Hand-over after the visit to the retail chain

The customer sells gadgets to beginners and wants a foldable mini camera quadcopter to fly in gardens and parks and carry in a bag. They plan on 200,000 a year. It is a cheap product, so cost matters in every piece.

What they need:
- Folded, with its propellers on, it goes into the 150 x 105 x 65 mm compartment of their carrying case. It opens and folds by hand, and the arms stay open in flight.
- 115 g ready to fly, on a 3.7 V supply. It hovers on about 16 W for 0.13 hours, a little under 8 minutes.
- On a full battery it lifts at least 1.5 times its own weight, so that a beginner can climb out of trouble.
- It flies in dry weather, in air of up to 35 °C.
- The pilot sees a live picture on a phone and can turn the view in flight from level to straight down. The aircraft also has to watch the ground at all times to hold its place.
- It notices obstacles ahead, behind and on both sides, and shows white light forward.
- Beginners hit things. A blade that strikes something should give way, and a jammed propeller must not burn out its drive.
- The battery changes by hand, without tools. It charges outside the aircraft, so that a second one can fly meanwhile, from the micro-USB B lead that the customer already packs. That lead may be plugged into a port that gives only 500 mA.

It must work with the customer's 2.4 GHz handset, which is bought separately and is not part of this job. The phone connects by WiFi.

Processes and suppliers are open.

---

**Hovering on 16 W**

16 W for 0.13 h is 2.1 Wh. A 0.7 Ah pouch cell at 3.7 V holds 2.6 Wh and weighs 16 g, so I start from that. With moulded shells, four drives and two cameras I estimate 132 g, not 115 g, and I size the lift for 132 g: 0.32 N a rotor.

The ideal power of a hover goes inversely with rotor diameter. At 125 mm it is 1.1 W a rotor. A 63 mm propeller could stay rigid when folded, but needs 2.1 W, or 8.5 W for four before any loss. I take 125 mm. The blades should then need about 3 mN m at 5,900 rpm, which is 1.85 W at each shaft.

A rotor that large must fold. Each blade swings on a pin 6 mm from the rotor axis and lies back along its arm. Spin throws it out, and the same free hinge lets it give way when it strikes something.

**Four long arms in a 105 mm compartment**

The rotors need arms of 82 mm from hinge to rotor. Open, the front and rear axes stand 147 mm apart lengthwise, which leaves 22 mm between neighbouring discs.

Folded, the front arms point aft and the rear arms forward, so they overlap along the flanks. Side by side they would add at least one 11 mm beam on each side, and the folded width would grow from 93 to 115 mm. I stack them instead: the rear arms' undersides lie at 6 mm above the ground, the front arms' at 32.5 mm. The rear hubs top out at 29.2 mm, below the front arms. Folded, the whole measures about 131 x 93 x 56 mm. The price is an order of folding: blades first, then rear arms, then front arms.

The high front arms carry legs down to the ground. At the rear, two feet on the hull do that.

**A motor that lies in its arm**

An 8 x 16 mm coreless motor that runs free at 55,000 rpm on 3.7 V gives 0.64 mN m an ampere. Driving the rotor directly would take 4.7 A in a hover and put 10.6 W of heat into its 0.48 ohm winding. Through 8 and 37 teeth, 4.625 to 1, it needs 0.65 mN m, or about 1.3 A with friction, and loses 0.8 W.

Full throttle takes 5 mN m at the rotor. The motor gives 2.1 A x 0.64 x 4.625 = 6.2 mN m before losses, and it is rated for 2.5 A.

Upright, the can, a 3 mm pinion and two 1 mm walls need 21 mm of height, against the 16 mm of my pods. Over two levels, with the same gaps, that makes the folded height 66 mm. So the motor lies along the arm and drives a crown wheel. The wheel sits above the pinion, so lift and tooth force both push it against the upper bush. That bush and the motor's cradles are in the same moulding, so their distance does not depend on a seam. The shaft is hardened 1.5 mm stainless steel in two oil-filled bronze bushes. The pinion is nylon and the wheel acetal. Slots above and below the can let air through.

**Arms that stay open**

In flight a rotor lifts at most 0.54 N, 82 mm from its hinge: 44 N mm. A collar on a 7 mm pivot and a journal on a 4 mm post above it, about 4.7 mm apart, take this with some 9 N each.

A rotor that starts up turns its arm with about 13 N mm. A sprung plunger presses into a notch of the pivot with 6.5 N. Its ramp alone resists with 6.5 N x 3.62 mm x tan 33° = 15 N mm. Friction and the climb out of the notch add to that; I estimate 60 N mm in all. Each notch lies 3° past the arm's stop, so the plunger holds the arm against the stop without rattle.

**Looking ahead and down at once**

A single tilting camera would lose the ground whenever the pilot looks ahead. The nose camera therefore tilts through 90°, and a second one looks down through the belly. The nose housing, about 6 g with its centre within 10 mm of the axis, needs 0.6 mN m. The micro servo is rated for 6. It rides inside the housing, and its horn stands in a pocket of the belly, which saves a linkage.

Infrared emitters look out of the nose, both flanks and the tail, with one receiver on the spine. Two white LEDs sit in the nose.

**A battery that leaves through the tail**

Cell, charger and micro-USB socket share one closed case that slides out aft after a 3 mm push on a sprung slider. The charger draws 0.3 A, which any 500 mA port can give. The socket is covered while the battery is in the aircraft, so charging always happens outside. The two-pole connector is rated for 20 A, which is what all four drives take together at their peak.

**Thin shells for 200,000 a year**

At this volume injection moulding pays for every rigid plastic piece that I design. The shells are ABS with walls of 0.95 to 1.2 mm, in a heat-resistant grade for the four arm shells that hold the motors, the blades PP for toughness, the lamp lenses PC. Deep walls have 0.6° of draft, and seams where mould halves shut on each other lean 3°. The hull and top shell may shrink differently, so only one hinge post sits in a round seat. The other three sit in slots 0.5 mm longer than wide. The camera's faceplate is stamped aluminium.

**Wires and the order of building**

The motor leads pass outside the hinge journal and come up through the arm's roof, so they can be soldered to the main board from above. The servo's wires pass through a hollow trunnion. The nose camera's flat cable leaves by a window and only bends.

The lock goes into the hull first, then the belly with camera and video board, the main board, the nose, and the four finished arms. The top shell's leads have loops, so they plug in with the shell held 45 mm up. Four screws from below then close all the hinges. For service the same four screws free the top shell. All 44 screws are tapping screws.

**Check against the brief**

- Case compartment: met, 131 x 93 x 56 mm in 150 x 105 x 65 mm.
- 115 g: missed. I estimate 132 g; the shell walls are the main cause. The shells must lose 132 - 115 = 17 g through thinner walls; how thin they can get and still fill in the mould and survive a crash has to be worked out and tested.
- 3.7 V: met, one cell.
- 16 W: the motors are switched on for about two thirds of the time, so their 4 x 1.3 A draw some 3.5 A from the cell. With 1 A for the boards that is 4.5 A x 3.7 V = 16.7 W, slightly over, so this need hangs on the 17 g saving; to be tested. At 115 g the motors' share falls to 3.5 A x (115/132)^1.5 = 2.8 A, and the total to 3.8 A x 3.7 V = 14 W.
- 0.13 h: needs 84% of the cell at 16.7 W; to be tested, and at the hopeful end.
- Lift of 1.5: 220 g / 132 g = 1.67 on a full cell, by calculation; to be tested. At 3.7 V it falls to 185 / 132 = 1.4, so climbs get weaker through the flight.
- 35 °C: the weakest point. I estimate 79 °C at the motor can, and cradles of plain ABS are good for about 80 °C, which leaves 1 °C. If they soften, the rubber pad under the motor pushes the pinion up into the crown wheel, the gears jam and the aircraft falls, so the arm shells are moulded in heat-resistant ABS, good for about 95 °C, which leaves 16 °C; to be tested first. It costs more and fills thin walls less easily. Full throttle heats the winding with 2.1² x 0.48 = 2.1 W, against 0.8 W in a hover. If the can's 44 °C above the air grow in step, a long climb takes it to 35 + 44 x 2.1 / 0.8 = 150 °C, far too hot for this plastic too. The controller must cut the throttle back before the can reaches 95 °C; how soon has to be worked out, then tested in long climbs.
- Arms stay open: 15 N mm or more against 13; to be tested with worn plungers.
- Opening and folding by hand: 60 N mm / 82 mm = 0.7 N at the pod, by estimate; to be tested.
- Dry weather: met, but the vents are open and nothing is sealed, so rain is ruled out.
- View from level to straight down, with the ground always watched: met by the two cameras; how well it holds its place is to be tested.
- Obstacles and light: emitters on all four sides and two lamps are there; sensing range to be tested.
- Blade gives way: met by the free hinges for blows in the rotor's plane. For blows from above or below it relies on the PP bending; to be tested.
- Jammed propeller: all motors stop when one draws over 3.1 A for 0.3 s; to be tested. A jam at low throttle can stay under that, and 3 A still heat the winding with 3² x 0.48 = 4.3 W. The controller must also stop a motor that draws too much for its throttle.
- Battery change: needs no tool, but the pull that frees the connector by a fingernail is to be tested.
- Charging: met, outside the aircraft and at 0.3 A.
- Handset and phone links: to be tested, once the customer has told us the handset's radio protocol.
- Cost: not costed. Two hands of arm and blade moulds are the obvious expense.

The snap of the sensor cover on the spine is also unproven; its holding force needs a test.

**Still open**

The model below does not have these yet:
- The 17 g saving: holds up release, since the weight is promised.
- The controller's throttle limit for hot motors and its check for jams at low throttle: both hold up release, since the first guards against a fall and the second against a burnt drive.

design.py (build123d, millimetres) builds the pieces and their assembly, and ends with product, the parts list, where each made piece names the folder of its shop programs. Its other words: bodies: what moves as one, the first standing still; joins: how the copies of a body hold; joints: a tree, each at 0 in the pose drawn; after: joints that move first; holds_by: the pair that keeps a setting, or hand, or load; stops: copies that meet at the end of a range; couples: gears, screws, belts and cables; followers: pushed along until they touch; springs: their two ends; cables: drawn only; order: each copy with the way it comes from, and how far; show: about six seconds of the product at work; comes_out: pulls right out; yearly: how many are made in a year; spec: the ratings, loads, sizes and flows of such a product; drives: what moves each axis; tools: tool points with their payload; balances: it walks, flies, swims or balances. Part 1 of 3:

FILE: design.py
"""Folding camera quadcopter: four folding arms, geared coreless drives, folding propellers and a tilting camera."""

import functools
import math

from build123d import *


# Mouldings
WALL = 1.0
DRAFT = 1.0
TALL_DRAFT = 0.6  # deep walls, bosses and ribs
SHUT_OFF = 3.0  # seams, notches and stops lean so far where the halves of a mould shut on each other
COVER_WALL, LIGHT_WALL = 1.1, 0.95  # cheeks and camera front; arm shells, belly and battery case
DEEP_WALL, SKIRT_WALL = 1.2, 1.15  # flanks, deck and keel of the hull; sides of the top shell
COVE, RAIL_COVE = 0.5, 0.4  # hollow corners between walls and round the feet; roots of the battery's rails
RIB = 1.0
PLAY = 0.25  # running fits between mouldings
SEAM = 0.1
LEAD_IN = 0.3
SLIP = 0.15  # seats of what is slipped in or glued
BITE = 0.01  # interference under a knurl, as a share of the diameter
SHELL_COLOUR = "#3c3c3e plastic"

# Tapping screws: thread, pilot, clearance, head pocket, boss, well
SMALL, SMALL_PILOT, SMALL_CLEAR, SMALL_POCKET, SMALL_BOSS, SMALL_WELL = 1.4, 1.1, 1.6, 2.9, 3.0, 4.7
LARGE, LARGE_PILOT, LARGE_CLEAR, LARGE_POCKET, LARGE_BOSS, LARGE_WELL = 1.7, 1.35, 1.9, 3.5, 3.8, 5.4
SMALL_L, LARGE_L, BELLY_SCREW_L, LID_SCREW_L = 4, 5, 6, 5

# Arm, about its rotor axis: +x points outward, z = 0 is the underside
ARM_LENGTH, ARM_OFFSET = 81.5, 6.5  # the hinge lies beside the line of the beam
HINGE = (-ARM_LENGTH, ARM_OFFSET)
BEAM_HALF, BEAM_TOP, BEAM_EDGE = 5.5, 13.8, 1.6
BEAM_FLARE = ((-24, BEAM_HALF), (-6, 6.6))
ROOT_R, ROOT_BOTTOM, ROOT_TOP = 6.2, 4.7, 12.0
ROOT_KINK, ROOT_HEEL, HEEL_R = -68, -75, 10
RAMP = (-56, -48)  # the underside rises to the root
CREASE_X, CREASE_ANGLE, CREASE_RUN = -57, -42, 6  # the top falls to the root behind a slanted crease
POD_R, POD_SHOULDER, CAP_R, POD_TOP = 10.5, 14.0, 8.9, 16.0
STEP_SHIFT, STEP_R, STEP_TOP = 2.7, 9.6, 8.0  # seat of a propeller guard at the tip
GUARD_RIB_ANGLE, GUARD_RIB, GUARD_RIB_TOP = 32, (1.8, 3.2), 12.5  # depth, width
TIP_WINDOW = (4.6, 3.4, 6.0)  # width, bottom, top
TIP_SCREW, TIP_SCREW_HEAD = (9.9, 0), 2.5  # countersunk; it keeps the leg from prying the cover off
EARS = [(-11.5, 7.0), (-11.5, -7.0)]
EAR_TOP, EAR_BOSS_TOP = 4.6, 12.0
BEAM_SCREW, ROOT_SCREW, WELL_H = (-31.5, 0), (-64, 0), 2.4
TOP_SLOTS, UNDER_SLOTS, SLOT_Y, SLOT_SIZE = (-13.6, -19.3, -25.0), (-15.5, -22.5), 2.1, (4.2, 1.5)
GUARD_CLIP = (-3.6, 6.2, 3.6, 2.2, 1.6)  # x, y, length, width, height
LEG_X, LEG_TOP, LEG_FOOT, SOLE_RECESS = 4.5, (8.2, 11.6), (4.8, 7.6), 0.6
LEG_BEAM, LEG_WEBS, LEG_FRAME_TOP = [(EARS[0][0], 4.3), (-1.8, 4.4), (LEG_X, 5.2), (8.4, 5.2)], (2.4, 5.6), 4.0  # ribs that carry the leg to the pod's rim and screws
JOURNAL_D, JOURNAL_H, POST_D, POST_SPIGOT = 7.0, 1.5, 4.0, 0.8  # the journal runs on the top shell's post
SPIGOT_SLOT, HINGE_CLEAR = 0.5, 2.1  # one spigot locates the top shell; the others lie in slots that point at it
PIVOT_D, PIVOT_TOP, PIVOT_SHOULDER_D, HINGE_FLOAT = 7.0, 9.2, 9.4, 0.1
COLLAR_D, COLLAR_TOP = 9.95, 8.7  # the cover's bearing on the pivot
LEAD_WAY_R, LEAD_WAY_W, LEAD_EXIT = 4.35, 1.4, (120, 168)  # the leads pass outside the journal and leave by a slot in the roof
LEAD_D, COMB_X, COMB_Y, COMB_Z = 0.8, -38.0, 1.0, 10.6  # the comb grips the motor's leads

# Detent: a plunger under 6.5 N holds the arm with about 0.06 N m; a rotor that starts up turns it with 0.013
DETENT_ANGLE, DETENT_NOSE_R, DETENT_H, DETENT_PLAY = -33, 0.7, 3.0, 0.15
DETENT_GUIDE, DETENT_HEAD, DETENT_HEAD_W = (3.9, 6.7), (7.0, 8.3), 3.0  # from the hinge
DETENT_WIRE, DETENT_SPRING_L, DETENT_SPRING_FREE = 0.45, 5.8, 7.6
NOTCH_DEPTH, NOTCH_RAMP, NOTCH_LEAD = 0.8, 30, 3  # each notch lies past its stop, so the nose presses the arm home

# Rotor drive: the crown wheel lies over the pinion, so that lift and tooth force both seat it on the upper bush, in the shell that also holds the motor
MOTOR_D, MOTOR_L, MOTOR_SHAFT, MOTOR_REACH, MOTOR_NOSE = 8.0, 16.0, 1.0, 4.5, 3.0  # coreless can, size 816
MOTOR_X, MOTOR_Z, MOTOR_LEAD_Y = -9.6, 7.0, 1.6
CRADLES, MOTOR_PAD_X, MOTOR_PAD = (-10.9, -22.15), -14.0, (6.0, 3.0, 2.5)  # the pad is squeezed by a fifth
MODULE, PRESSURE_ANGLE, PINION_TEETH, CROWN_TEETH, PINION_SHIFT, BACKLASH = 0.4, 20, 8, 37, 0.25, 0.16
PINION_X, PINION_L = -8.4, 3.0
CROWN_FACE, CROWN_WEB_T, CROWN_HUB_D, CROWN_SPOKES = (7.2, 8.0), 1.2, 3.2, 6
SHAFT_D, SHAFT_TIP_D, SHAFT_CHAMFER, SHAFT_Z = 1.5, 1.3, 0.15, (1.3, 13.8, 17.3)  # foot, shoulder, top
SHAFT_PLAY, SHAFT_KNURL = 0.04, (4.0, 10.0)  # ground below and above the knurl
BUSH_D, BUSH_PRESS, BUSH_L, BUSH_CHAMFER, BUSH_FLANGE = 3.0, 0.04, 1.5, 0.2, (3.8, 0.4)
BUSH_SEATS, BUSH_BOSS_D, END_FLOAT = (2.6, 11.4), 5.0, (0.1, 0.04)  # below, above
NECK_WELL_D, NECK_WELL_Z = 5.6, 13.5

# Propeller
HUB_L, HUB_W, PIN_X, PIN_D, NECK_D = 20.0, 8.0, 6.0, 2.4, 4.4
HUB_Z = (18.3, 19.6, 21.4, 23.2)  # faces of the lower and the upper plate
HUB_JOINT_Z, HUB_SEAT_Z, HUB_POCKET, HUB_RIBS = 20.9, 21.9, 0.7, (2.9, 6.4)
EYE_R, EYE_T, TONGUE_L = 3.5, 1.64, 11.0
# From the blade's pin: radius, leading edge, trailing edge, pitch angle, thickness, droop
BLADE_ROOT = [(2.0, 2.3, -2.4, 0, 1.1, 0), (6.5, 3.9, -4.8, 9, 1.2, 0.2), (13, 5.7, -7.8, 21, 1.3, 0.6)]
BLADE_SPAN = [BLADE_ROOT[-1], (27, 5.2, -6.3, 18, 1.15, 1.1), (42, 4.6, -4.6, 15, 1.0, 1.6), (57, 4.0, -2.9, 12, 0.9, 2.1)]
BLADE_TIP = [(56.8, 4.4, 2.2), (55.6, -1.6, 3.0), (50, -5.0)]
BLADE_SWING, FRONT_STOW, REAR_STOW = (-103, 106), (84, -100), (92, -92)  # stowed: the two blades of a left arm
BLADE_EDGE, BLADE_CAMBER = 0.7, 0.04  # blunt edges

# Hinges on the +x side: place, height of the arm's underside, heading when open, swing to fold
FRONT_HINGE, FRONT_Z, FRONT_HEADING, FRONT_SWING = (25.1, -22.3), 32.5, -26, 115
REAR_HINGE, REAR_Z, REAR_HEADING, REAR_SWING = (29.0, 43.0), 6.0, 25, -117
ROOT_GAP = {FRONT_Z: 0.3, REAR_Z: 0.8}  # under an arm's root, round the pivot's shoulder
PROPELLER_ANGLES = (56, 60, 123, 113)

# Hull; outlines are the +x half, as (x, y, corner radius)
TAIL_Y, SPLIT_Z, FLOOR_Z, SKIRT_Z, KEEL_Z = 59.3, 44.8, 20.0, REAR_Z + ROOT_TOP + 0.2, 7.5
SPINE = [(-46, 54.7), (10, 52.4), (62, 45.3)]  # y, z on one arc
ROOF = 1.15  # spine, facets, wings and lugs, measured upright
# y, edge of the spine, foot of the facet, height of the wing
FLANK = [(-44, 13.3, 16.5, 52.8), (-33, 13.3, 18.3, 50.6), (-22, 13.3, 21.0, 48.3), (-8, 13.3, 22.5, 47.2), (10, 13.3, 23.3, 45.9),
         (28, 13.1, 23.0, 44.9), (45, 12.6, 21.5, 44.0), (63, 11.6, 20.0, 42.8)]
SHOULDER_AT, SHOULDER_FACING = (14, -30.6, 51), (0.33, 1, 0.45)
NOSE_SEAM = [(14, -35.7, 6), (21.5, -40.8, 8), (60, -40.8)]
HULL_FRONT_X = 21.4
WAIST = [(21.7, 2.0), (20.6, 27.0), (20.6, 31.5)]
WING = [(23, -44), (23, -36), (31.3, -36), (33.0, -24.0, 16), (22.4, -5.5, 6), (22.4, 1.6)]
WING_HORN, WING_HORN_TOP = [(23, -45), (30.5, -45), (31.4, -33), (23, -33)], 50.2
HORN_WAY = [(24, -40.1), (29, NOSE_SEAM[-1][1]), (70, NOSE_SEAM[-1][1]), (70, -30), (24, -30)]  # the nose ends upright here, so that the wings' horns come down past it
TAIL = [(22.6, 31.6, 0.8), (22.6, 54.0, 1.5), (15.5, TAIL_Y, 3)]
SKIRT_Y = 31.0  # foot of the seam between flank and skirt; it leans forward
LUG, LUG_TOP = [(19, 31.0), (34.2, 37.2, 2), (34.3, 49.0, 2), (22, 56.6), (19, 55.0)], 25.0
LUG_EDGE, LUG_BEAD = 0.5, 1.2
LUG_CORES = [[(19.5, 45.6), (21.2, 45.6), (23.3, 48.6), (25.7, 52.9, 0.8), (21.9, 55.3, 0.8), (19.5, 53.8)],
             [(20.5, 32.6), (24.8, 34.6, 0.8), (23.2, 37.5), (21.1, 40.4), (19.5, 40.4), (19.5, 33.6)]]
SCOOP, SCOOP_FLOOR = [(13.7, 28.0), (19.8, 30.8), (19.4, 52.5), (13.1, 54.8)], ((28, 46.2), (55, 43.2))
LOUVRE_X, LOUVRES, LOUVRE_ANGLE = 16.5, (35.5, 42.5, 49.5), 48
SOCKET_Y, SOCKET_SIZE, DOME_D, DOME_H, CLIP_NOTCH = -11.2, (16.6, 8.8), 6.0, 2.2, (1.1, 5.4)
SOCKET_SEAT_Z, SOCKET_FRAME_Z, BARB, CLIP_LEG_W, CLIP_LEG_T, NAIL_ROOM = 52.6, 46.8, 0.6, 2.4, 1.15, (0.8, 1.4)  # under each notch: deep, high
BUTTON_Y, BUTTON_SIZE, BUTTON_GAP = 31.3, (9.4, 7.0), 0.3  # a piece of its own, since a tab in a wall that fills would be too stiff
BUTTON_FLANGE, BUTTON_SOCKET = (11.4, 3.0), 2.0
LEDGE, LEDGE_H = [(14.2, -33), (14.2, -35.7), (21.5, -40.6, 8), (30.2, -40.6, 1.5), (31.5, -21.0, 8), (19, -2.0), (19, -33)], 2.2
SHELVES = [[(14.6, -28.6), (14.6, -34.5), (21.8, -39.4, 7), (29.2, -39.4, 0.7), (24.5, -37.0), (19.5, -28.6)],
           [(19.4, -5.0), (23.2, -10.8, 0.8), (19.4, -16.6)]]
CHIN_TOP_Z, CHEEK_END_Y = 33.5, -23.0
CHIN_VENTS, CHIN_VENT_PITCH, CHIN_RIB = 7, 2.6, 0.5  # the bars between the vents run on up the front as ribs
SUMP_Y = 29.0
SUMP_GATE_Z = 11.3
FOOT_X, FOOT = 20.2, [(KEEL_Z, 44.0, 18.0, 3.4), (3.8, 44.6, 16.4, 3.2), (0, 45.5, 11.0, 2.6)]  # z, y, length, thickness
FOOT_CORE_W, FOOT_CORES = 1.2, [(37.6, 42.2), (43.8, 51.6)]  # y
KEEL_VENTS, KEEL_VENT_SIZE = (32.5, 37.5, 42.5), (24.0, 1.5)

# Nose
LAMP_X, LAMP_Y, LAMP_Z, LAMP_D, LAMP_EDGE = 22.2, -55.5, 48.5, 13.8, 0.4
BARREL_END = (23.1, -30.0, 48.0, 16.8, 16.2, 5.0)  # x, y, z, width, height, corner radius
BRIDGE = [(0, -45.6), (6, -45.6), (11, -45.9), (14, -47.6), (17, -51.0), (20, -53.0)]  # x, y of its front
BRIDGE_LIP_Z, BRIDGE_BOTTOM = 47.0, 41.5
REFLECTOR_D, REFLECTOR_RIM, REFLECTOR_L, LENS_D = 11.8, 2.0, 9.2, 9.9
LAMP_LED_D, REFLECTOR_DEPTH, LENS_SEAT = 5.0, 6.2, 1.2  # takes a T-1 3/4 LED
LENS_FLAT = 0.45  # in the rim of the lens, where its gate touches nothing
GATE_RIB = (1.4, 4.9)  # behind the reflector, where its gate touches nothing: width, reach
NOSE_EYE_Z, SIDE_EYE_Y, EYE_D = 50.0, -2.0, 3.0  # T-1 LEDs
NOSE_EYE_Y, SIDE_EYE_X, TAIL_EYE = -42.0, 18.5, (55.1, 36.0)  # flanges of the infrared emitters
NOSE_SCREWS, EAR_T, EYE_RIB = [(8, 48.0), (-8, 48.0)], 1.2, 1.55  # x, z

# Belly and cheeks; side outlines as (y, z, corner radius)
BELLY_Z, CHIN_Z, PAD_Z = 9.5, 7.0, 6.3
CHEEK_IN, CHEEK_BEVEL_X, CHEEK_BEVEL, CHIN_Y = 14.2, 17.6, 2.8, -30.5
CHEEK_LOW = [(-57.8, 36), (-57.2, 12.0, 7), (-27, CHIN_Z, 12), (-15, CHIN_Z), (-9, BELLY_Z), (SUMP_Y + 6, BELLY_Z)]
CHEEK_HIGH = [(-57.8, 8), (-57.2, 29.0, 8), (-43, 31.2, 12), (-33.2, 30.4, 4.5)]
CHEEK_SCREW = (17.5, -53.3)
CHEEK_TAB_AT, CHEEK_TAB = (17.75, -33.0), (4.9, 1.2, 1.4)  # wide, thick, deep: it stands between the belly's walls and keeps the cheek from turning on its screw
PAD = (22.4, -5.0, 21.5)  # width, front, back
DOWN_LENS_Y, GRILLE_Y, GRILLE_PITCH, GRILLE_BARS = 1.5, (6.5, 17.5), 2.4, 8
BELLY_VENT_X, BELLY_VENTS = 18.4, (-2.0, 3.5, 9.0, 14.5, 20.0)
BELLY_SCREWS = [(-7.2, -1.0), (0, 24.0)]
HOOK_X, HOOK_Y, HOOK, HOOK_REACH = 10.4, -22.0, (1.6, 5.0, 2.0), 2.0  # width, length, lip; the belly slides aft onto the deck

# Camera, about its tilt axis
TILT_AXIS = (0, -44.5, FLOOR_Z)
CAMERA_FRONT = [(-15.2, 24.8, 16.4, 2.6), (-12.2, 25.0, 16.8, 2.6), (-4.5, 27.2, 21.6, 3.0), (0, 27.4, 22.0, 3.0)]  # y, width, height, radius
CAMERA_BACK = [CAMERA_FRONT[-1], (3.0, 27.2, 21.6, 3.0), (8.0, 26.6, 17.4, 3.0), (11.0, 25.4, 10.0, 3.0)]
LENS_X, FACEPLATE, FACE_WINDOW = 5.3, (23.0, 14.6, 0.4), (3.1, 14.0, 11.4)  # window: x, width, height
FACE_CORNERS, FACE_EDGE = (2.0, 1.0), 0.5
TRUNNION_D, TRUNNION_BORE, TRUNNION_END = 6.4, 4.4, 16.0
CAMERA_SCREWS = [(6, 6.8), (-6, -6.8)]  # x, z
CAMERA_RIBS, CAMERA_RIB_PITCH = 7, 2.5
MODULE_SIZE, MODULE_H, MODULE_LENS_D = 8.0, 4.5, 6.2  # camera module
FLAT_CABLE_W, FLAT_WINDOW, FLAT_NOTCH_H = 6.0, (3.0, 1.0), 1.6  # its window in the camera begins at y and ends at z
SERVO, SERVO_X, SERVO_AHEAD, SERVO_RIB_X = (12.8, 13.6, 6.4), -11.6, 10.1, -6.0
HORN_X, HORN_T, HORN_L, HORN_W = -17.7, 1.2, 6.5, 3.0

# Battery, its bay and its lock
SUMP_FLOOR_Z, DECK_Z = KEEL_Z + DEEP_WALL, FLOOR_Z + DEEP_WALL
BAY_PLAY = 0.1  # on each side of the battery
BATTERY_W, BATTERY_Y, BATTERY_Z, BATTERY_NOSE = 28.0, (-2.8, 59.6), (DECK_Z + BAY_PLAY, DECK_Z + BAY_PLAY + 10.8), 0.5
CELL, CELL_Y = (25.0, 42.0, 8.0), 10.2  # pouch cell 802540, with room to swell by a tenth
LID_SCREWS = [(9.6, 4.8), (0, 55.9)]
PLUG, PLUG_PITCH, PLUG_PIN, PLUG_TAIL = (12.0, 4.0, 7.0), 5.0, (2.0, 4.5), (1.5, 1.8)  # two-pole power connector
PLUG_FLANGE, PLUG_LEAD_IN, RECEPTACLE = (14.6, 1.3), 0.5, (6.0, 5.2)  # the battery's half: deep, high
RAIL_X, RAIL_T, RAIL_RAMP, RAIL_RELIEF = 13.1, 1.45, 4.5, (31.5, 41.3, 9.7)  # relief: from y, to y, down to z
HOOD_Y, HOOD_LIP, HOOD_FLARE = (0.5, 6.5, 8.3), 2.0, 0.8  # front, throat and mouth of the guides at the plug
KEEPER_X, KEEPER_Y = 9.0, (43.0, 46.5)  # two ribs of the top shell keep the battery off the main board
LOCK_Y, LOCK_SLOT, KNOB_X, KNOB = 49.5, (18.0, 2.8), -6.0, (4.2, 2.3, 3.2)
LOCK_TRAVEL, LOCK_POSTS, LOCK_T, LOCK_SCREW_L, LOCK_SCREW_HEAD = 3.0, [(4.0, 54.5), (-8.8, 54.5)], 2.9, 3.0, 5.5
LOCK_SIZE, LOCK_WALL_Z = ((-11.8, 8.2), (46.4, 57.7)), 15.2  # x, y
BOLT_X, BOLT_STROKE, BOLT_RAMP, BOLT_LAND, BOLT_TOP = (-7.8, -3.0), 2.5, 20, 0.6, 18.0  # it stays under the sill of the bay
CATCH_X, CATCH_L, CATCH_Z = (-7.6, -5.8), 7.0, 15.6
SPRING_D, SPRING_WIRE, LOCK_SPRING_FREE, SPRING_END_X, SPRING_Z = 3.0, 0.35, 16.2, 9.0, 11.0  # 2.5 N at rest, 4.2 N at the end of its travel
SPRING_PEG, SPRING_PEG_L = 1.5, (2.0, 6.5)  # on the slider and on the hull; the long one keeps the spring from buckling
GUIDE_RIB_Y, SUMP_RIB_Y, NAIL_NOTCH = 3.5, 43.0, (18.0, 4.5)

# Boards
MAIN_Z, MAIN_T, MAIN_HALF, MAIN_Y = 33.5, 0.8, 18.8, (-27.0, 42.0)
MAIN_SCREWS = [(x, y) for y in (-12.0, 22.0) for x in (16.4, -16.4)]
MAIN_BOSS_CORE, MAIN_BOSS_CORE_Z = 1.9, 25.6  # their bosses are hollow from below
VIDEO_Z, VIDEO_T, VIDEO_HALF, VIDEO_Y = 13.3, 0.8, 16.5, (-13.0, 27.0)
VIDEO_PEGS, PEG_D = [(13.2, 23.5), (-13.2, 23.5)], 1.85
CHARGE_T, CHARGE_HALF, CHARGE_Y = 0.8, 12.7, (-1.5, 9.6)
USB_Y, USB_PORT_W, CHARGE_LAMP, CHARGE_LAMP_D = 4.0, 8.4, (5.2, 7.8), 1.2  # takes a micro-USB B plug
BOARD_CORNER, BOARD_HOLE = 2.0, 2.0
SWITCH_Y, SWITCH_BODY, SWITCH_STEM, SWITCH_H, SWITCH_TRAVEL = 29.3, (6.0, 3.5), 3.5, 13.0, 0.25  # tactile switch 6 x 6
BAROMETER, FOAM, FOAM_FRAME, FOAM_CORNER = (-8.6, 17.0), (11.0, 3.0), (5.0, 1.5), 0.5  # size or window, thickness
LINK_HOLE = (0, -18.8, 15.0, 16.4)  # x, y, width, length
SIDE_WINDOWS = [(16.2, -18.3, 6.0, 5.6), (16.8, 14.7, 4.0, 8.6), (14.4, -5.0, 9.2, 6.8), (7.4, 24.5, 8.0, 4.2)]
DECK_WINDOWS = [LINK_HOLE, (0, 8.2, 19.0, 14.0), (0, 15.8, 23.0, 10.8), (0, -3.8, 8.6, 7.2), *[(way * x, *size) for x, *size in SIDE_WINDOWS for way in (1, -1)]]
# Wire pads, as (x, y)
FRONT_MOTOR_PADS, REAR_MOTOR_PADS, AERIAL_PAD = [(16.3, -24.6), (16.3, -20.4)], [(16.3, 39.8), (16.3, 35.6)], (16.8, 14.5)
CHARGE_PADS = [(2.2, 7.8), (-1.4, 7.8), (-5.0, 7.8)]  # plus, minus, thermistor
# Keyed sockets, as (x, y, angle)
LINK_SOCKET, LAMP_SOCKETS, RECEIVER_SOCKET = (0, -23.6, 180), [(7.2, -23.6, 180), (-7.2, -23.6, 180)], (0, -12.2, 180)
EYE_SOCKETS = {"nose": (0, -17.9, 180), "left": (14.6, -4.0, 270), "right": (-14.6, -4.0, 90), "tail": (0, 38.4, 0)}
VIDEO_LINK_SOCKET, SERVO_SOCKET, FRONT_SOCKET, DOWN_SOCKET = (-10.0, -9.4, 0), (12.4, 11.6, 90), (LENS_X, -8.0, 0), (11.5, DOWN_LENS_Y, 90)
WIFI_MODULE = (0, 12.6)
SH_PITCH, SH_HEADER, SH_MATED = 1.0, (2.9, 4.25), 6.3  # JST SH: the header's thickness and length, and its length with the plug in


def outline(points, inset=0.0):
    """A sketch through corners (u, v) or (u, v, radius), moved inward by inset."""
    turn = math.copysign(1, sum(a[0] * b[1] - b[0] * a[1] for a, b in zip(points, points[1:] + points[:1])))
    points = points if turn > 0 else points[::-1]
    corners = []
    for before, at, after in zip(points[-1:] + points[:-1], points, points[1:] + points[:1]):
        come, go = (Vector(*at[:2]) - Vector(*before[:2])).normalized(), (Vector(*after[:2]) - Vector(*at[:2])).normalized()
        place = Vector(*at[:2]) + Vector(-come.Y - go.Y, come.X + go.X) * (inset / (1 + come.dot(go)))
        corners.append((place, max(at[2] - math.copysign(1, come.cross(go).Z) * inset, 0.4) if len(at) > 2 else 0))
    with BuildSketch() as sketch:
        Polygon(*[place for place, _ in corners], align=None)
        for place, radius in corners:
            if radius:
                fillet(sketch.vertices().sort_by_distance(place)[0], radius)
    return sketch.sketch


def both(half):
    """A half outline and its mirror image in x = 0."""
    return half + [(-p[0], *p[1:]) for p in half[::-1]]


def sides(points):
    """An outline on the +x side and the same on the -x side."""
    return [points, [(-p[0], *p[1:]) for p in points]]


def disc(d, *places):
    with BuildSketch() as sketch:
        with Locations(*[tuple(p[:2]) for p in places or [(0, 0)]]):
            Circle(d / 2)
    return sketch.sketch


def oblong(width, length, *places, radius=0.0, angle=0.0):
    with BuildSketch() as sketch:
        with Locations(*[tuple(p[:2]) for p in places or [(0, 0)]]):
            if radius * 2 >= min(width, length):
                SlotOverall(max(width, length), min(width, length), rotation=angle + 90 * (length > width))
            elif radius:
                RectangleRounded(width, length, radius, rotation=angle)
            else:
                Rectangle(width, length, rotation=angle)
    return sketch.sketch


def draw(sketch, start, end, draft=0.0, mode=Mode.ADD, on=Plane.XY):
    """Extrudes a sketch between two levels along a plane's normal; it narrows toward the end by its draft."""
    way, height = math.copysign(1, end - start), abs(end - start)
    with BuildPart() as feature:
        for face in sketch.faces():
            rim = face.edges()
            if draft and len(rim) == 1:  # a round boss or hole is a true cone
                with Locations(Plane(on.offset(start).from_local_coords(rim[0].arc_center), z_dir=on.z_dir * way)):
                    Cone(rim[0].radius, rim[0].radius - height * math.tan(math.radians(draft)), height, align=(Align.CENTER, Align.CENTER, Align.MIN))
            else:
                extrude(on.offset(start) * (face if face.normal_at().Z * way > 0 else -face), amount=height, taper=draft)
    return add(feature.part, mode=mode)


def cut(sketch, start, end, draft=0.0, on=Plane.XY):
    return draw(sketch, start, end, draft, Mode.SUBTRACT, on)


def lean(height):
    """How far a shut-off edge runs sideways over a height."""
    return height * math.tan(math.radians(SHUT_OFF))


def creases(solid, where, hollow=True):
    """The sharp hollow edges of a solid, or else its proud ones, whose middles lie where asked."""
    faces = {}
    for face in solid.faces():
        for edge in face.edges():
            faces.setdefault(edge, []).append(face)
    found = []
    for edge in (edge for edge in faces if len(faces[edge]) == 2 and where(edge @ 0.5)):
        one, other = [face.normal_at(edge @ 0.5) for face in faces[edge]]
        if one.get_angle(other) > 25 and solid.is_inside(edge @ 0.5 + (one - other).normalized() * 0.05) == hollow:
            found.append(edge)
    return found


def rounded(room, where):
    """The room within a shell, with its corners rounded where asked."""
    return room.solid().fillet(COVE, creases(room, where, hollow=False))


def lead_in(d, at, level, inward):
    """Chamfers the mouth of a bore that runs up (1) or down (-1) from a level."""
    cut(disc(d + 2 * LEAD_IN * math.tan(math.radians(35)), at), level, level + inward * (LEAD_IN + 0.1), 35)


def pair(x, y):
    return [(x, y), (-x, y)]


def polar(centre, radius, angle):
    return (centre[0] + radius * math.cos(math.radians(angle)), centre[1] + radius * math.sin(math.radians(angle)))


def mirrored(shape, about=Plane.YZ):
    with BuildPart() as other:
        mirror(shape, about)
    return other.part


FORWARD = Plane.XZ  # sketches in (x, z); levels are -y
ACROSS = Plane.YZ  # sketches in (y, z); levels are x


# ---------------------------------------------------------------- Skins: inset 0 is the outside, WALL the room within


def tangent_angle(x, y, way):
    """Where a line from (x, y) touches the arm's root barrel, as an angle about the hinge."""
    dx, dy = x - HINGE[0], y - HINGE[1]
    return math.degrees(math.atan2(dy, dx) + way * math.acos(ROOT_R / math.hypot(dx, dy)))


INNER_TOUCH, HEEL_TOUCH = tangent_angle(ROOT_KINK, BEAM_HALF, 1), tangent_angle(ROOT_HEEL, -BEAM_HALF, -1) + 360


def beam_plan(inset=0.0):
    sweep = (HEEL_TOUCH - INNER_TOUCH) / 4
    barrel = [(*polar(HINGE, (ROOT_R + 0.01) / math.cos(math.radians(sweep)), INNER_TOUCH + k * sweep), ROOT_R) for k in (1, 3)]
    flare = [(*BEAM_FLARE[0], 40), BEAM_FLARE[1], (0, BEAM_HALF - 1)]
    return outline([*flare[::-1], (ROOT_KINK, BEAM_HALF, 3), *barrel, (ROOT_HEEL, -BEAM_HALF, HEEL_R), *[(x, -y, *r) for x, y, *r in flare]], inset)


def under_arm(lift=0.0):
    """Side outline of all that lies below the arm's underside, raised by lift."""
    shift = 0.3 * lift
    return outline([(-110, -50), (40, -50), (40, lift), (RAMP[1] + shift, lift), (RAMP[0] + shift, ROOT_BOTTOM + lift), (-110, ROOT_BOTTOM + lift)])


@functools.cache
def arm_skin(inset=0.0):
    with BuildPart() as skin:
        draw(beam_plan(inset), -2, BEAM_TOP - inset, TALL_DRAFT)
        fillet(skin.edges().group_by(Axis.Z)[-1].filter_by(lambda e: e.center().X < -6.5), BEAM_EDGE - inset)
        crease = Plane((CREASE_X, 0, -inset), x_dir=polar((0, 0), 1, CREASE_ANGLE), z_dir=polar((0, 0), 1, CREASE_ANGLE - 90))
        cut(outline([(CREASE_RUN, 2 * BEAM_TOP - ROOT_TOP), (-CREASE_RUN, ROOT_TOP), (-60, ROOT_TOP), (-60, 2 * BEAM_TOP - ROOT_TOP)]), -50, 50, on=crease)
        with BuildSketch(Plane.XZ):
            add(outline([(-inset, -2 - inset), (POD_R, -2 - inset), (POD_R - 0.2, POD_SHOULDER - 1.2, 1.5), (CAP_R + 0.1, POD_SHOULDER + 0.1, *([] if inset else [1.2])),
                         (CAP_R - 0.2, POD_TOP - 0.3, 1.4), (-inset, POD_TOP)], inset))
        revolve(axis=Axis.Z)
        draw(disc(2 * (STEP_R - inset), (STEP_SHIFT, 0)), -2, STEP_TOP - inset, DRAFT)
    return skin.part


def spine_z(y):
    """Height of the spine's arc."""
    arc = Edge.make_three_point_arc(*SPINE)
    return arc.arc_center.Y + math.sqrt(arc.radius**2 - (y - arc.arc_center.X) ** 2)


def barrel(inset=0.0, front=LAMP_Y):
    """A lamp barrel: round at the lens, squarer at the shoulder."""
    x, y, z, width, height, radius = BARREL_END
    with BuildPart() as part:
        with BuildSketch(Plane((LAMP_X, front, LAMP_Z), x_dir=(1, 0, 0), z_dir=(0, -1, 0))):
            RectangleRounded(LAMP_D - 2 * inset, LAMP_D - 2 * inset, LAMP_D / 2 - inset - 0.1)
        with BuildSketch(Plane((x, y, z), x_dir=(1, 0, 0), z_dir=(0, -1, 0))):
            RectangleRounded(width - 2 * inset, height - 2 * inset, radius - inset)
        loft(ruled=True)
        if not inset:
            fillet(part.edges().group_by(Axis.Y)[0], LAMP_EDGE)
    return part.part


def flank(inset=0.0):
    """What is carved from one side of the spine: a facet that runs out into the wing, and the shoulder's face in front."""
    drop = inset * ROOF / WALL
    with BuildPart() as part:
        for y, edge, foot, wing in FLANK:
            rise = (spine_z(y) - wing) / (foot - edge)
            with BuildSketch(FORWARD.offset(-y)):
                add(Pos(0, -drop) * outline([(edge - 4, spine_z(y) + 4 * rise), (foot, wing, 7), (38, wing - 0.6), (38, 64), (edge - 4, 64)]))
        loft()
        split(bisect_by=Plane(SHOULDER_AT, z_dir=SHOULDER_FACING).offset(-inset))
    return part.part


@functools.cache
def top_skin(inset=0.0):
    """Spine, wings, shoulders and tail down to the rear hinge lugs; open below."""
    with BuildPart() as skin:
        plan = outline(both(WING + WAIST + TAIL), inset * SKIRT_WALL / WALL - (SPLIT_Z - 10) * math.tan(math.radians(TALL_DRAFT)))
        draw(plan, 10, 58, TALL_DRAFT)
        with BuildSketch(ACROSS):
            with BuildLine():
                arc = ThreePointArc(*[(y, z - inset * ROOF / WALL) for y, z in SPINE])
                Polyline(arc @ 1, (SPINE[-1][0], 0), (SPINE[0][0], 0), arc @ 0)
            make_face()
        extrude(amount=40, both=True, mode=Mode.INTERSECT)
        add([barrel(inset), mirrored(barrel(inset))])
        for horn in sides(WING_HORN):
            draw(outline(horn, inset), SPLIT_Z - 4, WING_HORN_TOP - inset, TALL_DRAFT)
        add([flank(inset), mirrored(flank(inset))], mode=Mode.SUBTRACT)
        with BuildPart(mode=Mode.PRIVATE) as lug:
            draw(outline(LUG, inset - 0.04), REAR_Z + PIVOT_TOP - 1, LUG_TOP - inset * ROOF / WALL, DRAFT)
            if not inset:
                chamfer(lug.edges().group_by(Axis.Z)[-1], LUG_EDGE)
        add([lug.part, mirrored(lug.part)])
    return skin.part


def seam_plan(gap=0.0):
    """All that lies ahead of the nose's seam."""
    return outline(both([(NOSE_SEAM[-1][0], -70), *NOSE_SEAM[::-1]]), gap)


@functools.cache
def nose_skin(inset=0.0):
    top = spine_z(NOSE_SEAM[0][1])
    with BuildPart() as skin:
        for x, front in [(-x, y) for x, y in BRIDGE[:0:-1]] + BRIDGE:
            with BuildSketch(ACROSS.offset(x)):
                sink = 0.12 * (BRIDGE[0][1] - front)
                front += inset * min(2 * sink, 0.5)  # keeps the wall where the bridge sweeps into the barrels
                add(outline([(-28, top + 0.15), (front + 0.9, top - 0.25 - sink, 3.2), (front - 0.3, BRIDGE_LIP_Z, 2.0),
                             (-39.5, BRIDGE_BOTTOM + 0.4, 3), (-28, BRIDGE_BOTTOM)], inset))
        loft()
        add([barrel(inset, LAMP_Y + 3 * inset), mirrored(barrel(inset, LAMP_Y + 3 * inset))])
    return skin.part


def hull_plan(inset, z, front=NOSE_SEAM[0][1], back=WAIST[-1][1] + 2):
    """The hull's side walls at a height; they lean in from the split."""
    return outline(both([(HULL_FRONT_X, front), *WAIST[:2], (WAIST[-1][0], back)]), inset + (SPLIT_Z - z) * math.tan(math.radians(TALL_DRAFT)))


def bevelled(profile, inset):
    """A side outline across the hull, bevelled along both flanks."""
    slope = CHEEK_BEVEL / (WAIST[0][0] - 0.7 - CHEEK_BEVEL_X)
    start = CHEEK_BEVEL_X - 0.35 * inset
    with BuildPart() as part:
        for x, more in ((-start - 4.4, 4.4 * slope), (-start, 0), (start, 0), (start + 4.4, 4.4 * slope)):
            with BuildSketch(ACROSS.offset(x)):
                add(outline(profile, inset + more))
        loft(ruled=True)
    return part.part


def camera_slot(grow):
    return outline(both([(CHEEK_IN + grow, -70), (CHEEK_IN + grow, CHIN_Y + grow, COVE + grow)]))


def slope_y(foot, z):
    """The hull's front slopes back from under the nose to its foot on the floor."""
    return foot + (NOSE_SEAM[0][1] - foot) * (z - FLOOR_Z) / (CHIN_TOP_Z - FLOOR_Z)


def tail_plan(inset):
    return outline(both([(x, y, max(radius, inset + COVE)) for x, y, radius in TAIL]), inset - (SPLIT_Z - SKIRT_Z - 3) * math.tan(math.radians(TALL_DRAFT)))


@functools.cache
def hull_skin(inset=0.0):
    """The tub under the top shell with the sump at its tail; open above."""
    deep = inset * DEEP_WALL / WALL
    with BuildPart() as skin:
        draw(hull_plan(deep, SPLIT_Z + 2, back=SUMP_Y + 9), SPLIT_Z + 2, KEEL_Z + deep, TALL_DRAFT)
        step = [(-60, 0), (SUMP_Y + 0.4, 0), (SUMP_Y + 0.1, FLOOR_Z), (CHIN_Y + 0.2, FLOOR_Z), (slope_y(CHIN_Y + 0.2, 40), 40), (-60, 40)]
        cut(outline(step, -deep), -30, 30, on=ACROSS)
        for way in (1, -1):
            notch = [(slope_y(CHEEK_END_Y, z), z) for z in (FLOOR_Z - 3, 38)] + [(-60, 38), (-60, FLOOR_Z - 3)]
            with BuildPart(mode=Mode.PRIVATE) as cheek_room:
                draw(outline(notch, -deep), 0, way * 30, on=ACROSS)
                draw(oblong(20, 80, (way * (CHEEK_IN + 9.7 - deep), -40)), FLOOR_Z - 5, 42, TALL_DRAFT, Mode.INTERSECT)
                if not inset:
                    fillet(creases(cheek_room.part, lambda at: abs(at.X) < CHEEK_IN + 1 and at.Y > CHIN_Y - 2 and at.Z > FLOOR_Z, hollow=False), COVE)
            add(cheek_room.part, mode=Mode.SUBTRACT)
        draw(tail_plan(deep), SKIRT_Z + 2, KEEL_Z + deep, TALL_DRAFT)
    return skin.part


@functools.cache
def belly_skin(inset=0.0):
    """Open above, and behind, where the sump's wall closes it."""
    with BuildPart() as skin:
        add(bevelled([*CHEEK_LOW, (SUMP_Y + 6, 36)], inset))
        draw(hull_plan(inset, 30, -64, SUMP_Y + 1 + 2 * inset), 30, 0, TALL_DRAFT, Mode.INTERSECT)
        width, front, back = PAD
        draw(outline(both([(width / 2, front, 2), (width / 2, back, 2)]), inset), BELLY_Z + 1.5, PAD_Z + inset, 4)
        cut(camera_slot(1.05 * inset + 0.2), 0, 32, TALL_DRAFT)
    return skin.part


@functools.cache
def cheek_skin(inset=0.0):
    with BuildPart() as skin:
        add(bevelled([*CHEEK_HIGH, (slope_y(CHEEK_END_Y, 8) - 0.3, 8)], inset))
        inner, outer = CHEEK_IN + 0.3 * inset, HULL_FRONT_X - 0.35
        draw(outline([(inner, -64), (outer, -64), (outer, -5), (inner, -5)], inset), FLOOR_Z - 2, 34, TALL_DRAFT, Mode.INTERSECT)
    return skin.part


def camera_skin(rows, inset=0.0):
    with BuildPart() as skin:
        inward = -math.copysign(inset, rows[0][0] + rows[-1][0])
        for y, width, height, radius in rows:
            with BuildSketch(FORWARD.offset(-y - inward * (1 if y in (rows[0][0], rows[-1][0]) else 0.3))):
                RectangleRounded(width - 2 * inset, height - 2.2 * inset, radius - inset)
        loft(ruled=True)
    return skin.part


def blade_line(row):
    """Leading edge, crown and trailing edge of a blade section's mean line, as (y, z)."""
    _, lead, trail, pitch, _, droop = row
    slope, middle = math.tan(math.radians(pitch)), (lead + trail) / 2
    return [(lead, lead * slope - droop), (middle, middle * slope - droop + BLADE_CAMBER * (lead - trail) * bool(pitch)), (trail, trail * slope - droop)]


def blade_skin():
    with BuildPart() as skin:
        for rows in (BLADE_ROOT, BLADE_SPAN):
            for row in rows:
                halves = (BLADE_EDGE / 2, row[4] / 2, BLADE_EDGE / 2)
                with BuildSketch(ACROSS.offset(row[0])):
                    with BuildLine():
                        upper = ThreePointArc(*[(y, z + h) for (y, z), h in zip(blade_line(row), halves)])
                        lower = ThreePointArc(*[(y, z - h) for (y, z), h in zip(blade_line(row), halves)])
                        Line(upper @ 0, lower @ 0)
                        Line(upper @ 1, lower @ 1)
                    make_face()
            loft()
    return skin.part


# ---------------------------------------------------------------- Arms and drives

NOTCH_R = PIVOT_D / 2 - NOTCH_DEPTH
DETENT_NOSE = (DETENT_NOSE_R + NOTCH_R * math.cos(math.radians(NOTCH_RAMP))) / math.cos(math.radians(NOTCH_RAMP + NOTCH_LEAD))  # seated on the ramp
DETENT_Z, DETENT_SEAT = ROOT_BOTTOM + WALL + 0.05, DETENT_HEAD[1] + DETENT_SPRING_L
# Each screw of an arm: place, underside of the cover, top of its well
ARM_SCREWS = [(at, 0, EAR_TOP) for at in EARS] + [(BEAM_SCREW, 0, WELL_H), (ROOT_SCREW, ROOT_BOTTOM, ROOT_BOTTOM + WELL_H)]
PINION_R = MODULE * (PINION_TEETH / 2 + PINION_SHIFT)
CROWN_TIP_Z, CROWN_ROOT_Z = MOTOR_Z + PINION_R - 0.85 * MODULE, MOTOR_Z + PINION_R + 1.5 * MODULE  # 0.74 of working depth, contact ratio 1.2
CROWN_TOP_Z = CROWN_ROOT_Z + CROWN_WEB_T
GEAR_RATIO = CROWN_TEETH / PINION_TEETH


def slots(xs):
    return oblong(*SLOT_SIZE, *[(x, way * SLOT_Y) for x in xs for way in (1, -1)], radius=SLOT_SIZE[1] / 2)


def along_detent(start, end, width):
    """A strip on the detent's line, between two distances from the hinge."""
    return oblong(end - start, width, polar(HINGE, (start + end) / 2, DETENT_ANGLE), angle=DETENT_ANGLE)


def lead_exit():
    with BuildSketch() as slot:
        with BuildLine():
            way = CenterArc(HINGE, LEAD_WAY_R, LEAD_EXIT[0], LEAD_EXIT[1] - LEAD_EXIT[0])
        SlotArc(way, LEAD_WAY_W)
    return slot.sketch


def ear_rooms():
    """In the shell's sides, for the two screw wells of the cover."""
    with BuildPart() as rooms:
        draw(disc(SMALL_WELL + 0.6, *EARS), 0, EAR_TOP, SHUT_OFF)
    return rooms.part

@functools.cache
def make_arm_shell_a():
    with BuildPart() as fittings:
        draw(oblong(RIB + 0.1, 14, *[(x, 0) for x in CRADLES]), BEAM_TOP, MOTOR_Z + 1.5, TALL_DRAFT)
        cut(disc(MOTOR_D + 0.1, (0, MOTOR_Z - 0.05)), MOTOR_X - MOTOR_L, MOTOR_X, on=ACROSS)
        draw(oblong(RIB + 0.1, 4, (MOTOR_X + RIB / 2 + 0.05, 0)), POD_TOP, MOTOR_Z + 2.6, TALL_DRAFT)  # the can's end stops
        draw(oblong(RIB + 0.1, 2.4, (MOTOR_X - MOTOR_L - RIB / 2 - 0.05 - SLIP, 0)), BEAM_TOP, MOTOR_Z + 2.2, TALL_DRAFT)
        draw(oblong(RIB + 0.1, 2 * COMB_Y + 3, (COMB_X, 0)), BEAM_TOP, COMB_Z - 1.2, TALL_DRAFT)
        cut(oblong(2, LEAD_D - 0.1, (COMB_X, COMB_Y), (COMB_X, -COMB_Y)), COMB_Z - 1.2, COMB_Z + LEAD_D / 2)
        draw(along_detent(DETENT_GUIDE[0] + 1.2, DETENT_SEAT - 1, RIB + 0.1), ROOT_TOP, DETENT_Z + DETENT_H + SLIP, TALL_DRAFT)  # keeps the detent down
        draw(disc(SMALL_BOSS + 0.3, TIP_SCREW), POD_TOP, WALL, TALL_DRAFT)
        for at, _, top in ARM_SCREWS[2:]:
            draw(disc(SMALL_BOSS + 0.2, at), BEAM_TOP, top, TALL_DRAFT)
        draw(disc(NECK_WELL_D + 2 * WALL), POD_TOP, NECK_WELL_Z - WALL, DRAFT)
        draw(disc(BUSH_BOSS_D), POD_TOP, BUSH_SEATS[1], DRAFT)
        draw(disc(JOURNAL_D, HINGE), ROOT_TOP, PIVOT_TOP + SLIP)  # parts the leads from the post
        add(arm_skin(WALL / 2), mode=Mode.INTERSECT)
    with BuildPart() as bosses:
        draw(disc(SMALL_BOSS, *EARS), EAR_TOP, EAR_BOSS_TOP, TALL_DRAFT)
        fillet(bosses.edges().group_by(Axis.Z)[-1], 0.8)
    with BuildPart() as shell:
        add(arm_skin())
        add(bosses.part)
        for angle in (GUARD_RIB_ANGLE, -GUARD_RIB_ANGLE):
            draw(oblong(*GUARD_RIB, polar((0, 0), POD_R - 0.1, angle), radius=0.6, angle=angle), STEP_TOP - 0.5, GUARD_RIB_TOP, 2)
        draw(disc(JOURNAL_D, HINGE), ROOT_TOP, ROOT_TOP + JOURNAL_H)
        chamfer(shell.edges().filter_by(lambda e: abs(e.center().Z - ROOT_TOP - JOURNAL_H) < 1e-3 and e.center().X < ROOT_HEEL), LEAD_IN)
        add(arm_skin(LIGHT_WALL), mode=Mode.SUBTRACT)
        cut(tip_window(), POD_R, 2 * POD_R, on=ACROSS)
        add(fittings.part)
        cut(under_arm(WALL), -20, 20, on=FORWARD)
        add(ear_rooms(), mode=Mode.SUBTRACT)
        for at, _, top in ARM_SCREWS:
            cut(disc(SMALL_PILOT, at), top, top + SMALL_L - 0.3)
        cut(disc(SMALL_PILOT, TIP_SCREW), WALL, SMALL_L + 0.7)
        cut(disc(POST_D + 0.2, HINGE), PIVOT_TOP, POD_TOP)
        lead_in(POST_D + 0.2, HINGE, ROOT_TOP + JOURNAL_H, -1)
        cut(lead_exit(), ROOT_TOP - WALL - 0.1, ROOT_TOP)
        cut(disc(NECK_WELL_D), POD_TOP + 0.1, NECK_WELL_Z, DRAFT)
        cut(disc(BUSH_D - BUSH_PRESS), BUSH_SEATS[1], POD_TOP)
        lead_in(BUSH_D - BUSH_PRESS, (0, 0), BUSH_SEATS[1], 1)
        cut(slots(TOP_SLOTS), BEAM_TOP - WALL - 0.1, POD_TOP)
    return shell.part


def tip_window():
    width, bottom, top = TIP_WINDOW
    return oblong(width, top - bottom, (0, (bottom + top) / 2), radius=0.4)


@functools.cache
def make_rear_cover_a():
    with BuildPart() as cover:
        add(arm_skin())
        draw(under_arm(WALL) - under_arm(), -20, 20, mode=Mode.INTERSECT, on=FORWARD)
        for at, under, top in ARM_SCREWS:
            draw(disc(SMALL_WELL, at), under, top, TALL_DRAFT)
            cut(disc(SMALL_POCKET + 0.1, at), under, top - WALL, TALL_DRAFT)
            cut(disc(SMALL_CLEAR, at), under, top)
        draw(disc(BUSH_BOSS_D), WALL, BUSH_SEATS[0], DRAFT)
        cut(disc(BUSH_D - BUSH_PRESS), WALL, BUSH_SEATS[0])
        lead_in(BUSH_D - BUSH_PRESS, (0, 0), BUSH_SEATS[0], -1)
        lip = POD_R - LIGHT_WALL - SLIP
        draw((disc(2 * lip) - disc(2 * (lip - RIB))) & oblong(7, 2 * POD_R, (-0.5, 0)), WALL, WELL_H)  # locates the pod
        draw(oblong(10, RIB, *[(-41, way * (BEAM_HALF - LIGHT_WALL - SLIP - RIB / 2)) for way in (1, -1)]), WALL, WELL_H)
        channel = DETENT_HEAD_W + 2 * DETENT_PLAY
        draw(disc(COLLAR_D, HINGE), ROOT_BOTTOM + WALL, COLLAR_TOP, DRAFT)
        draw(along_detent(DETENT_GUIDE[0], DETENT_SEAT + RIB + 0.1, channel + 2 * RIB), ROOT_BOTTOM + WALL, DETENT_Z + DETENT_H - 0.5)
        cut(along_detent(DETENT_GUIDE[1], DETENT_SEAT, channel) + along_detent(0, DETENT_SEAT, 2 * DETENT_NOSE_R + DETENT_PLAY), ROOT_BOTTOM + WALL, COLLAR_TOP)
        cut(disc(PIVOT_D + PLAY + 0.05, HINGE), COLLAR_TOP, ROOT_BOTTOM, TALL_DRAFT)
        cut(slots(UNDER_SLOTS), -1, WALL + 0.1)
        cut(disc(SMALL_CLEAR, TIP_SCREW), 0, WALL)
        cut(disc(TIP_SCREW_HEAD + 0.1, TIP_SCREW), 0, 0.6, 45)
        x, y, length, width, height = GUARD_CLIP  # a propeller guard hooks in here
        cut(oblong(length, width, (x, y), (x, -y), radius=0.4), -1, WALL + 0.1)
        draw(oblong(RIB, width, *[(x + a * (length + RIB + 0.2) / 2, b * y) for a in (1, -1) for b in (1, -1)]), 0, -height, 2)
    return cover.part


def leg_frame():
    """Ribs over the leg: a rim that stands in the pod, webs, and two beams to the ears."""
    half, inner = RIB / 2 + 0.05, LEG_BEAM[2][1]
    rounds = [(POD_R - LIGHT_WALL - SLIP, (0, 0)), (STEP_R - LIGHT_WALL - SLIP, (STEP_SHIFT, 0))]
    with BuildPart() as room:
        for r, at in rounds:
            draw(disc(2 * (r - RIB), at), LEG_FRAME_TOP, WALL, TALL_DRAFT)
        cut(oblong(2 * half, 5, *[(x, way * (inner + 2.3)) for x in LEG_WEBS for way in (1, -1)]), WALL, LEG_FRAME_TOP, TALL_DRAFT)
    with BuildPart() as frame:
        for r, at in rounds:
            draw(disc(2 * r, at), WALL, LEG_FRAME_TOP, TALL_DRAFT)
        draw(oblong(16, 2 * POD_R, (LEG_X + 0.5, 0)), WALL, LEG_FRAME_TOP, TALL_DRAFT, Mode.INTERSECT)
        add(room.part, mode=Mode.SUBTRACT)
        cut(oblong(8, SMALL_BOSS + 0.6, TIP_SCREW), LEG_FRAME_TOP, WALL, TALL_DRAFT)
        for way in (1, -1):
            draw(outline([(x, way * (y + half)) for x, y in LEG_BEAM] + [(x, way * (y - half)) for x, y in LEG_BEAM[::-1]]), WALL, LEG_FRAME_TOP, TALL_DRAFT)
    return frame.part


@functools.cache
def make_front_cover_a():
    with BuildPart() as cover:
        add(make_rear_cover_a())
        add(leg_frame())
        for z, (along, across) in ((0, LEG_TOP), (-FRONT_Z, LEG_FOOT)):
            with BuildSketch(Plane.XY.offset(z)), Locations((LEG_X, 0)):
                Ellipse(along / 2, across / 2)
        loft(ruled=True)
        fillet(cover.edges().group_by(Axis.Z)[0], 0.4)
        with BuildSketch(Plane.XY.offset(-FRONT_Z)), Locations((LEG_X, 0)):
            Ellipse(LEG_FOOT[0] / 2 - WALL, LEG_FOOT[1] / 2 - WALL)
        extrude(amount=SOLE_RECESS, mode=Mode.SUBTRACT)
        for z, shift, along, across in ((WALL + 0.1, 0.6, LEG_TOP[0] - 3.4, LEG_TOP[1] - 2.6), (2 - FRONT_Z, 0, LEG_FOOT[0] - 2, LEG_FOOT[1] - 2)):
            with BuildSketch(Plane.XY.offset(z)), Locations((LEG_X + shift, 0)):
                Ellipse(along / 2, across / 2)
        loft(ruled=True, mode=Mode.SUBTRACT)
    return cover.part


def make_arm_shell_b():
    return mirrored(make_arm_shell_a(), Plane.XZ)


def make_rear_cover_b():
    return mirrored(make_rear_cover_a(), Plane.XZ)


def make_front_cover_b():
    return mirrored(make_front_cover_a(), Plane.XZ)


def make_detent():
    """A plunger, about the hinge: its nose rides on the fixed pivot, and its head keeps it in the arm until that is fitted."""
    front, back = DETENT_HEAD
    with BuildPart() as detent:
        tip = DETENT_NOSE - DETENT_NOSE_R
        draw(oblong(back - tip, 2 * DETENT_NOSE_R, ((tip + back) / 2, 0), radius=DETENT_NOSE_R), 0, DETENT_H)
        draw(oblong(back - front, DETENT_HEAD_W, ((front + back) / 2, 0)), 0, DETENT_H)
        cut(outline([(tip - 0.1, -0.1), (tip + 0.5, -0.1), (tip - 0.1, 0.7)]), -1, 1, on=FORWARD)  # leads it onto the pivot
    return detent.part


def make_spring(wire, length):
    with BuildPart() as spring:
        draw(disc(SPRING_D) - disc(SPRING_D - 2 * wire), 0, length)
    return spring.part


def make_detent_spring():
    return make_spring(DETENT_WIRE, DETENT_SPRING_L)


def make_motor_pad():
    """Presses the can into its cradles with about 8 N, and keeps it from turning."""
    with BuildPart() as pad:
        draw(oblong(*MOTOR_PAD[:2], radius=FOAM_CORNER), 0, MOTOR_PAD[2])
    return pad.part


def make_motor_can():
    with BuildPart() as can:
        draw(disc(MOTOR_D), -MOTOR_L, 0)
        fillet(can.edges().group_by(Axis.Z)[-1], 0.4)
        draw(disc(MOTOR_NOSE), 0, 0.5)
        cut(disc(MOTOR_D - 1), -MOTOR_L, 0.4 - MOTOR_L)  # the brush cap lies inside the rolled rim
        cut(disc(MOTOR_SHAFT + 0.06), 2 - MOTOR_L, 1)
    return can.part


def make_motor_shaft():
    """Knurled under the pinion."""
    with BuildPart() as shaft:
        draw(disc(MOTOR_SHAFT), 2.1 - MOTOR_L, MOTOR_REACH)
        chamfer(shaft.edges().group_by(Axis.Z)[-1], 0.1)
    return shaft.part


def pinion_half_angle(radius):
    """Half of a pinion tooth at a radius, in radians."""
    involute = lambda angle: math.tan(angle) - angle
    pressure = math.radians(PRESSURE_ANGLE)
    base = MODULE * PINION_TEETH / 2 * math.cos(pressure)
    return (math.pi / 2 + 2 * PINION_SHIFT * math.tan(pressure)) / PINION_TEETH + involute(pressure) - involute(math.acos(min(base / radius, 1)))


PINION_BASE_R = MODULE * PINION_TEETH / 2 * math.cos(math.radians(PRESSURE_ANGLE))


def make_pinion():
    root, tip = PINION_R - 1.4 * MODULE, PINION_R + MODULE
    flank_at = lambda radius, way: polar((0, 0), radius, way * math.degrees(pinion_half_angle(radius)))
    with BuildSketch() as tooth:
        with BuildLine():
            for way in (1, -1):
                Line(flank_at(root - 0.2, way), flank_at(PINION_BASE_R, way))
                ThreePointArc(*[flank_at(r, way) for r in (PINION_BASE_R, (PINION_BASE_R + tip) / 2, tip)])
            for radius in (root - 0.2, tip):
                Line(flank_at(radius, 1), flank_at(radius, -1))
        make_face()
    with BuildPart() as pinion:
        with BuildSketch():
            Circle(root)
            with PolarLocations(0, PINION_TEETH):
                add(tooth.sketch)
            Circle(MOTOR_SHAFT * (1 - BITE) / 2, mode=Mode.SUBTRACT)
        extrude(amount=PINION_L)
    return pinion.part


def make_crown_wheel():
    """A spoked face gear with its teeth downward: at each radius they are the rack that rolls on the pinion there."""
    root, tip = CROWN_ROOT_Z, CROWN_TIP_Z
    foot, top = BUSH_SEATS[0] + BUSH_FLANGE[1] + END_FLOAT[0], BUSH_SEATS[1] - BUSH_FLANGE[1] - END_FLOAT[1]
    with BuildPart() as tooth:
        for radius in CROWN_FACE:
            rolling = radius / GEAR_RATIO
            slope = math.tan(math.acos(PINION_BASE_R / rolling))
            half = lambda z: math.pi * radius / CROWN_TEETH - rolling * pinion_half_angle(rolling) + (z - MOTOR_Z - rolling) * slope - BACKLASH / 2
            with BuildSketch(ACROSS.offset(radius)):
                Polygon((-half(tip), tip), (half(tip), tip), (half(root), root), (-half(root), root), align=None)
        loft(ruled=True)
    with BuildPart() as wheel:
        inner, outer = CROWN_FACE[0] - 0.1, CROWN_FACE[1] + 0.05
        with BuildSketch(Plane.XY.offset(root)):
            Circle(outer)
            Circle(inner, mode=Mode.SUBTRACT)
            with PolarLocations(inner / 2 + 0.2, CROWN_SPOKES):
                Rectangle(inner, 1.1)
        extrude(amount=CROWN_WEB_T)
        draw(disc(CROWN_HUB_D), CROWN_TOP_Z, foot, TALL_DRAFT)
        draw(disc(CROWN_HUB_D), CROWN_TOP_Z, top, 10)
        with PolarLocations(0, CROWN_TEETH):
            add(tooth.part)
        cut(disc(SHAFT_D * (1 - BITE)), 0, POD_TOP)
        lead_in(SHAFT_D * (1 - BITE), (0, 0), top, -1)
    return wheel.part


def make_rotor_shaft():
    """Knurled under the crown wheel, and on the thinner tip under the hub."""
    foot, shoulder, top = SHAFT_Z
    with BuildPart() as shaft:
        draw(disc(SHAFT_D - SHAFT_PLAY), foot, shoulder)
        draw(disc(SHAFT_D), *SHAFT_KNURL)
        draw(disc(SHAFT_TIP_D), shoulder, top)
        chamfer(shaft.edges().group_by(Axis.Z)[0] + shaft.edges().group_by(Axis.Z)[-1], SHAFT_CHAMFER)
    return shaft.part


def make_bush():
    with BuildPart() as bush:
        draw(disc(BUSH_D), -BUSH_L, 0)
        chamfer(bush.edges().group_by(Axis.Z)[0], BUSH_CHAMFER)
        draw(disc(BUSH_FLANGE[0]), 0, BUSH_FLANGE[1])
        cut(disc(SHAFT_D), -BUSH_L, BUSH_FLANGE[1])
    return bush.part


# ---------------------------------------------------------------- Propellers


def make_hub():
    with BuildPart() as hub:
        draw(oblong(HUB_L, HUB_W, radius=HUB_W / 2), HUB_Z[1], HUB_Z[0], 2)
        fillet(hub.edges().group_by(Axis.Z)[0], 0.4)
        draw(disc(NECK_D), HUB_Z[0], SHAFT_Z[1], DRAFT)
        draw(disc(PIN_D + 2.3, *pair(PIN_X, 0)), HUB_Z[0], HUB_Z[0] - 0.9, 8)
        draw(disc(NECK_D - 0.4), HUB_Z[1], HUB_JOINT_Z, DRAFT)  # keeps the plates apart, so that the blades stay free
        cut(disc(PIN_D + SLIP, *pair(PIN_X, 0)), SHAFT_Z[1], HUB_Z[2])
        cut(disc(SHAFT_TIP_D * (1 - BITE)), SHAFT_Z[1], SHAFT_Z[2])
        cut(disc(SMALL_PILOT), SHAFT_Z[2], HUB_Z[2])
    return hub.part


def make_hub_cap():
    with BuildSketch() as pockets:
        SlotOverall(HUB_L - 1.6, HUB_W - 1.6)
        Rectangle(HUB_L, 0.7, mode=Mode.SUBTRACT)
        with Locations(*[(way * x, 0) for x in HUB_RIBS for way in (1, -1)]):
            Rectangle(0.7, HUB_W, mode=Mode.SUBTRACT)
        Circle(SMALL_WELL / 2 - 0.1, mode=Mode.SUBTRACT)
    with BuildPart() as cap:
        draw(oblong(HUB_L, HUB_W, radius=HUB_W / 2), HUB_Z[2], HUB_Z[3], 2)
        cut(pockets.sketch, HUB_Z[3], HUB_Z[3] - HUB_POCKET)
        draw(disc(SMALL_WELL - 0.1), HUB_Z[2], HUB_JOINT_Z)
        draw(disc(PIN_D, *pair(PIN_X, 0)), HUB_Z[2], HUB_Z[0] + 0.15)
        chamfer(cap.edges().group_by(Axis.Z)[0], LEAD_IN)
        cut(disc(SMALL_POCKET), HUB_Z[3], HUB_SEAT_Z)
        cut(disc(SMALL_CLEAR), HUB_JOINT_Z, HUB_SEAT_Z)
    return cap.part


@functools.cache
def make_blade_ccw():
    with BuildPart() as blade:
        add(blade_skin())
        draw(outline([(0, 10), (BLADE_TIP[0][0] - 9, 10), (BLADE_TIP[0][0] - 6, BLADE_TIP[0][1]), *BLADE_TIP, (0, -20)]), -10, 10, mode=Mode.INTERSECT)
        with BuildSketch(Plane.XY.offset(-EYE_T / 2)):
            with BuildLine():
                ThreePointArc((0, EYE_R), (-EYE_R, 0), (0, -EYE_R))
                Spline((0, EYE_R), (0.55 * TONGUE_L, 0.75 * EYE_R), (TONGUE_L, 0), (0.55 * TONGUE_L, -0.75 * EYE_R), (0, -EYE_R), tangents=((1, 0), (-1, 0)))
            make_face()
        extrude(amount=EYE_T)
        cut(disc(PIN_D + 0.2), -EYE_T, EYE_T)
    return blade.part


def make_blade_cw():
    return mirrored(make_blade_ccw(), Plane.XZ)
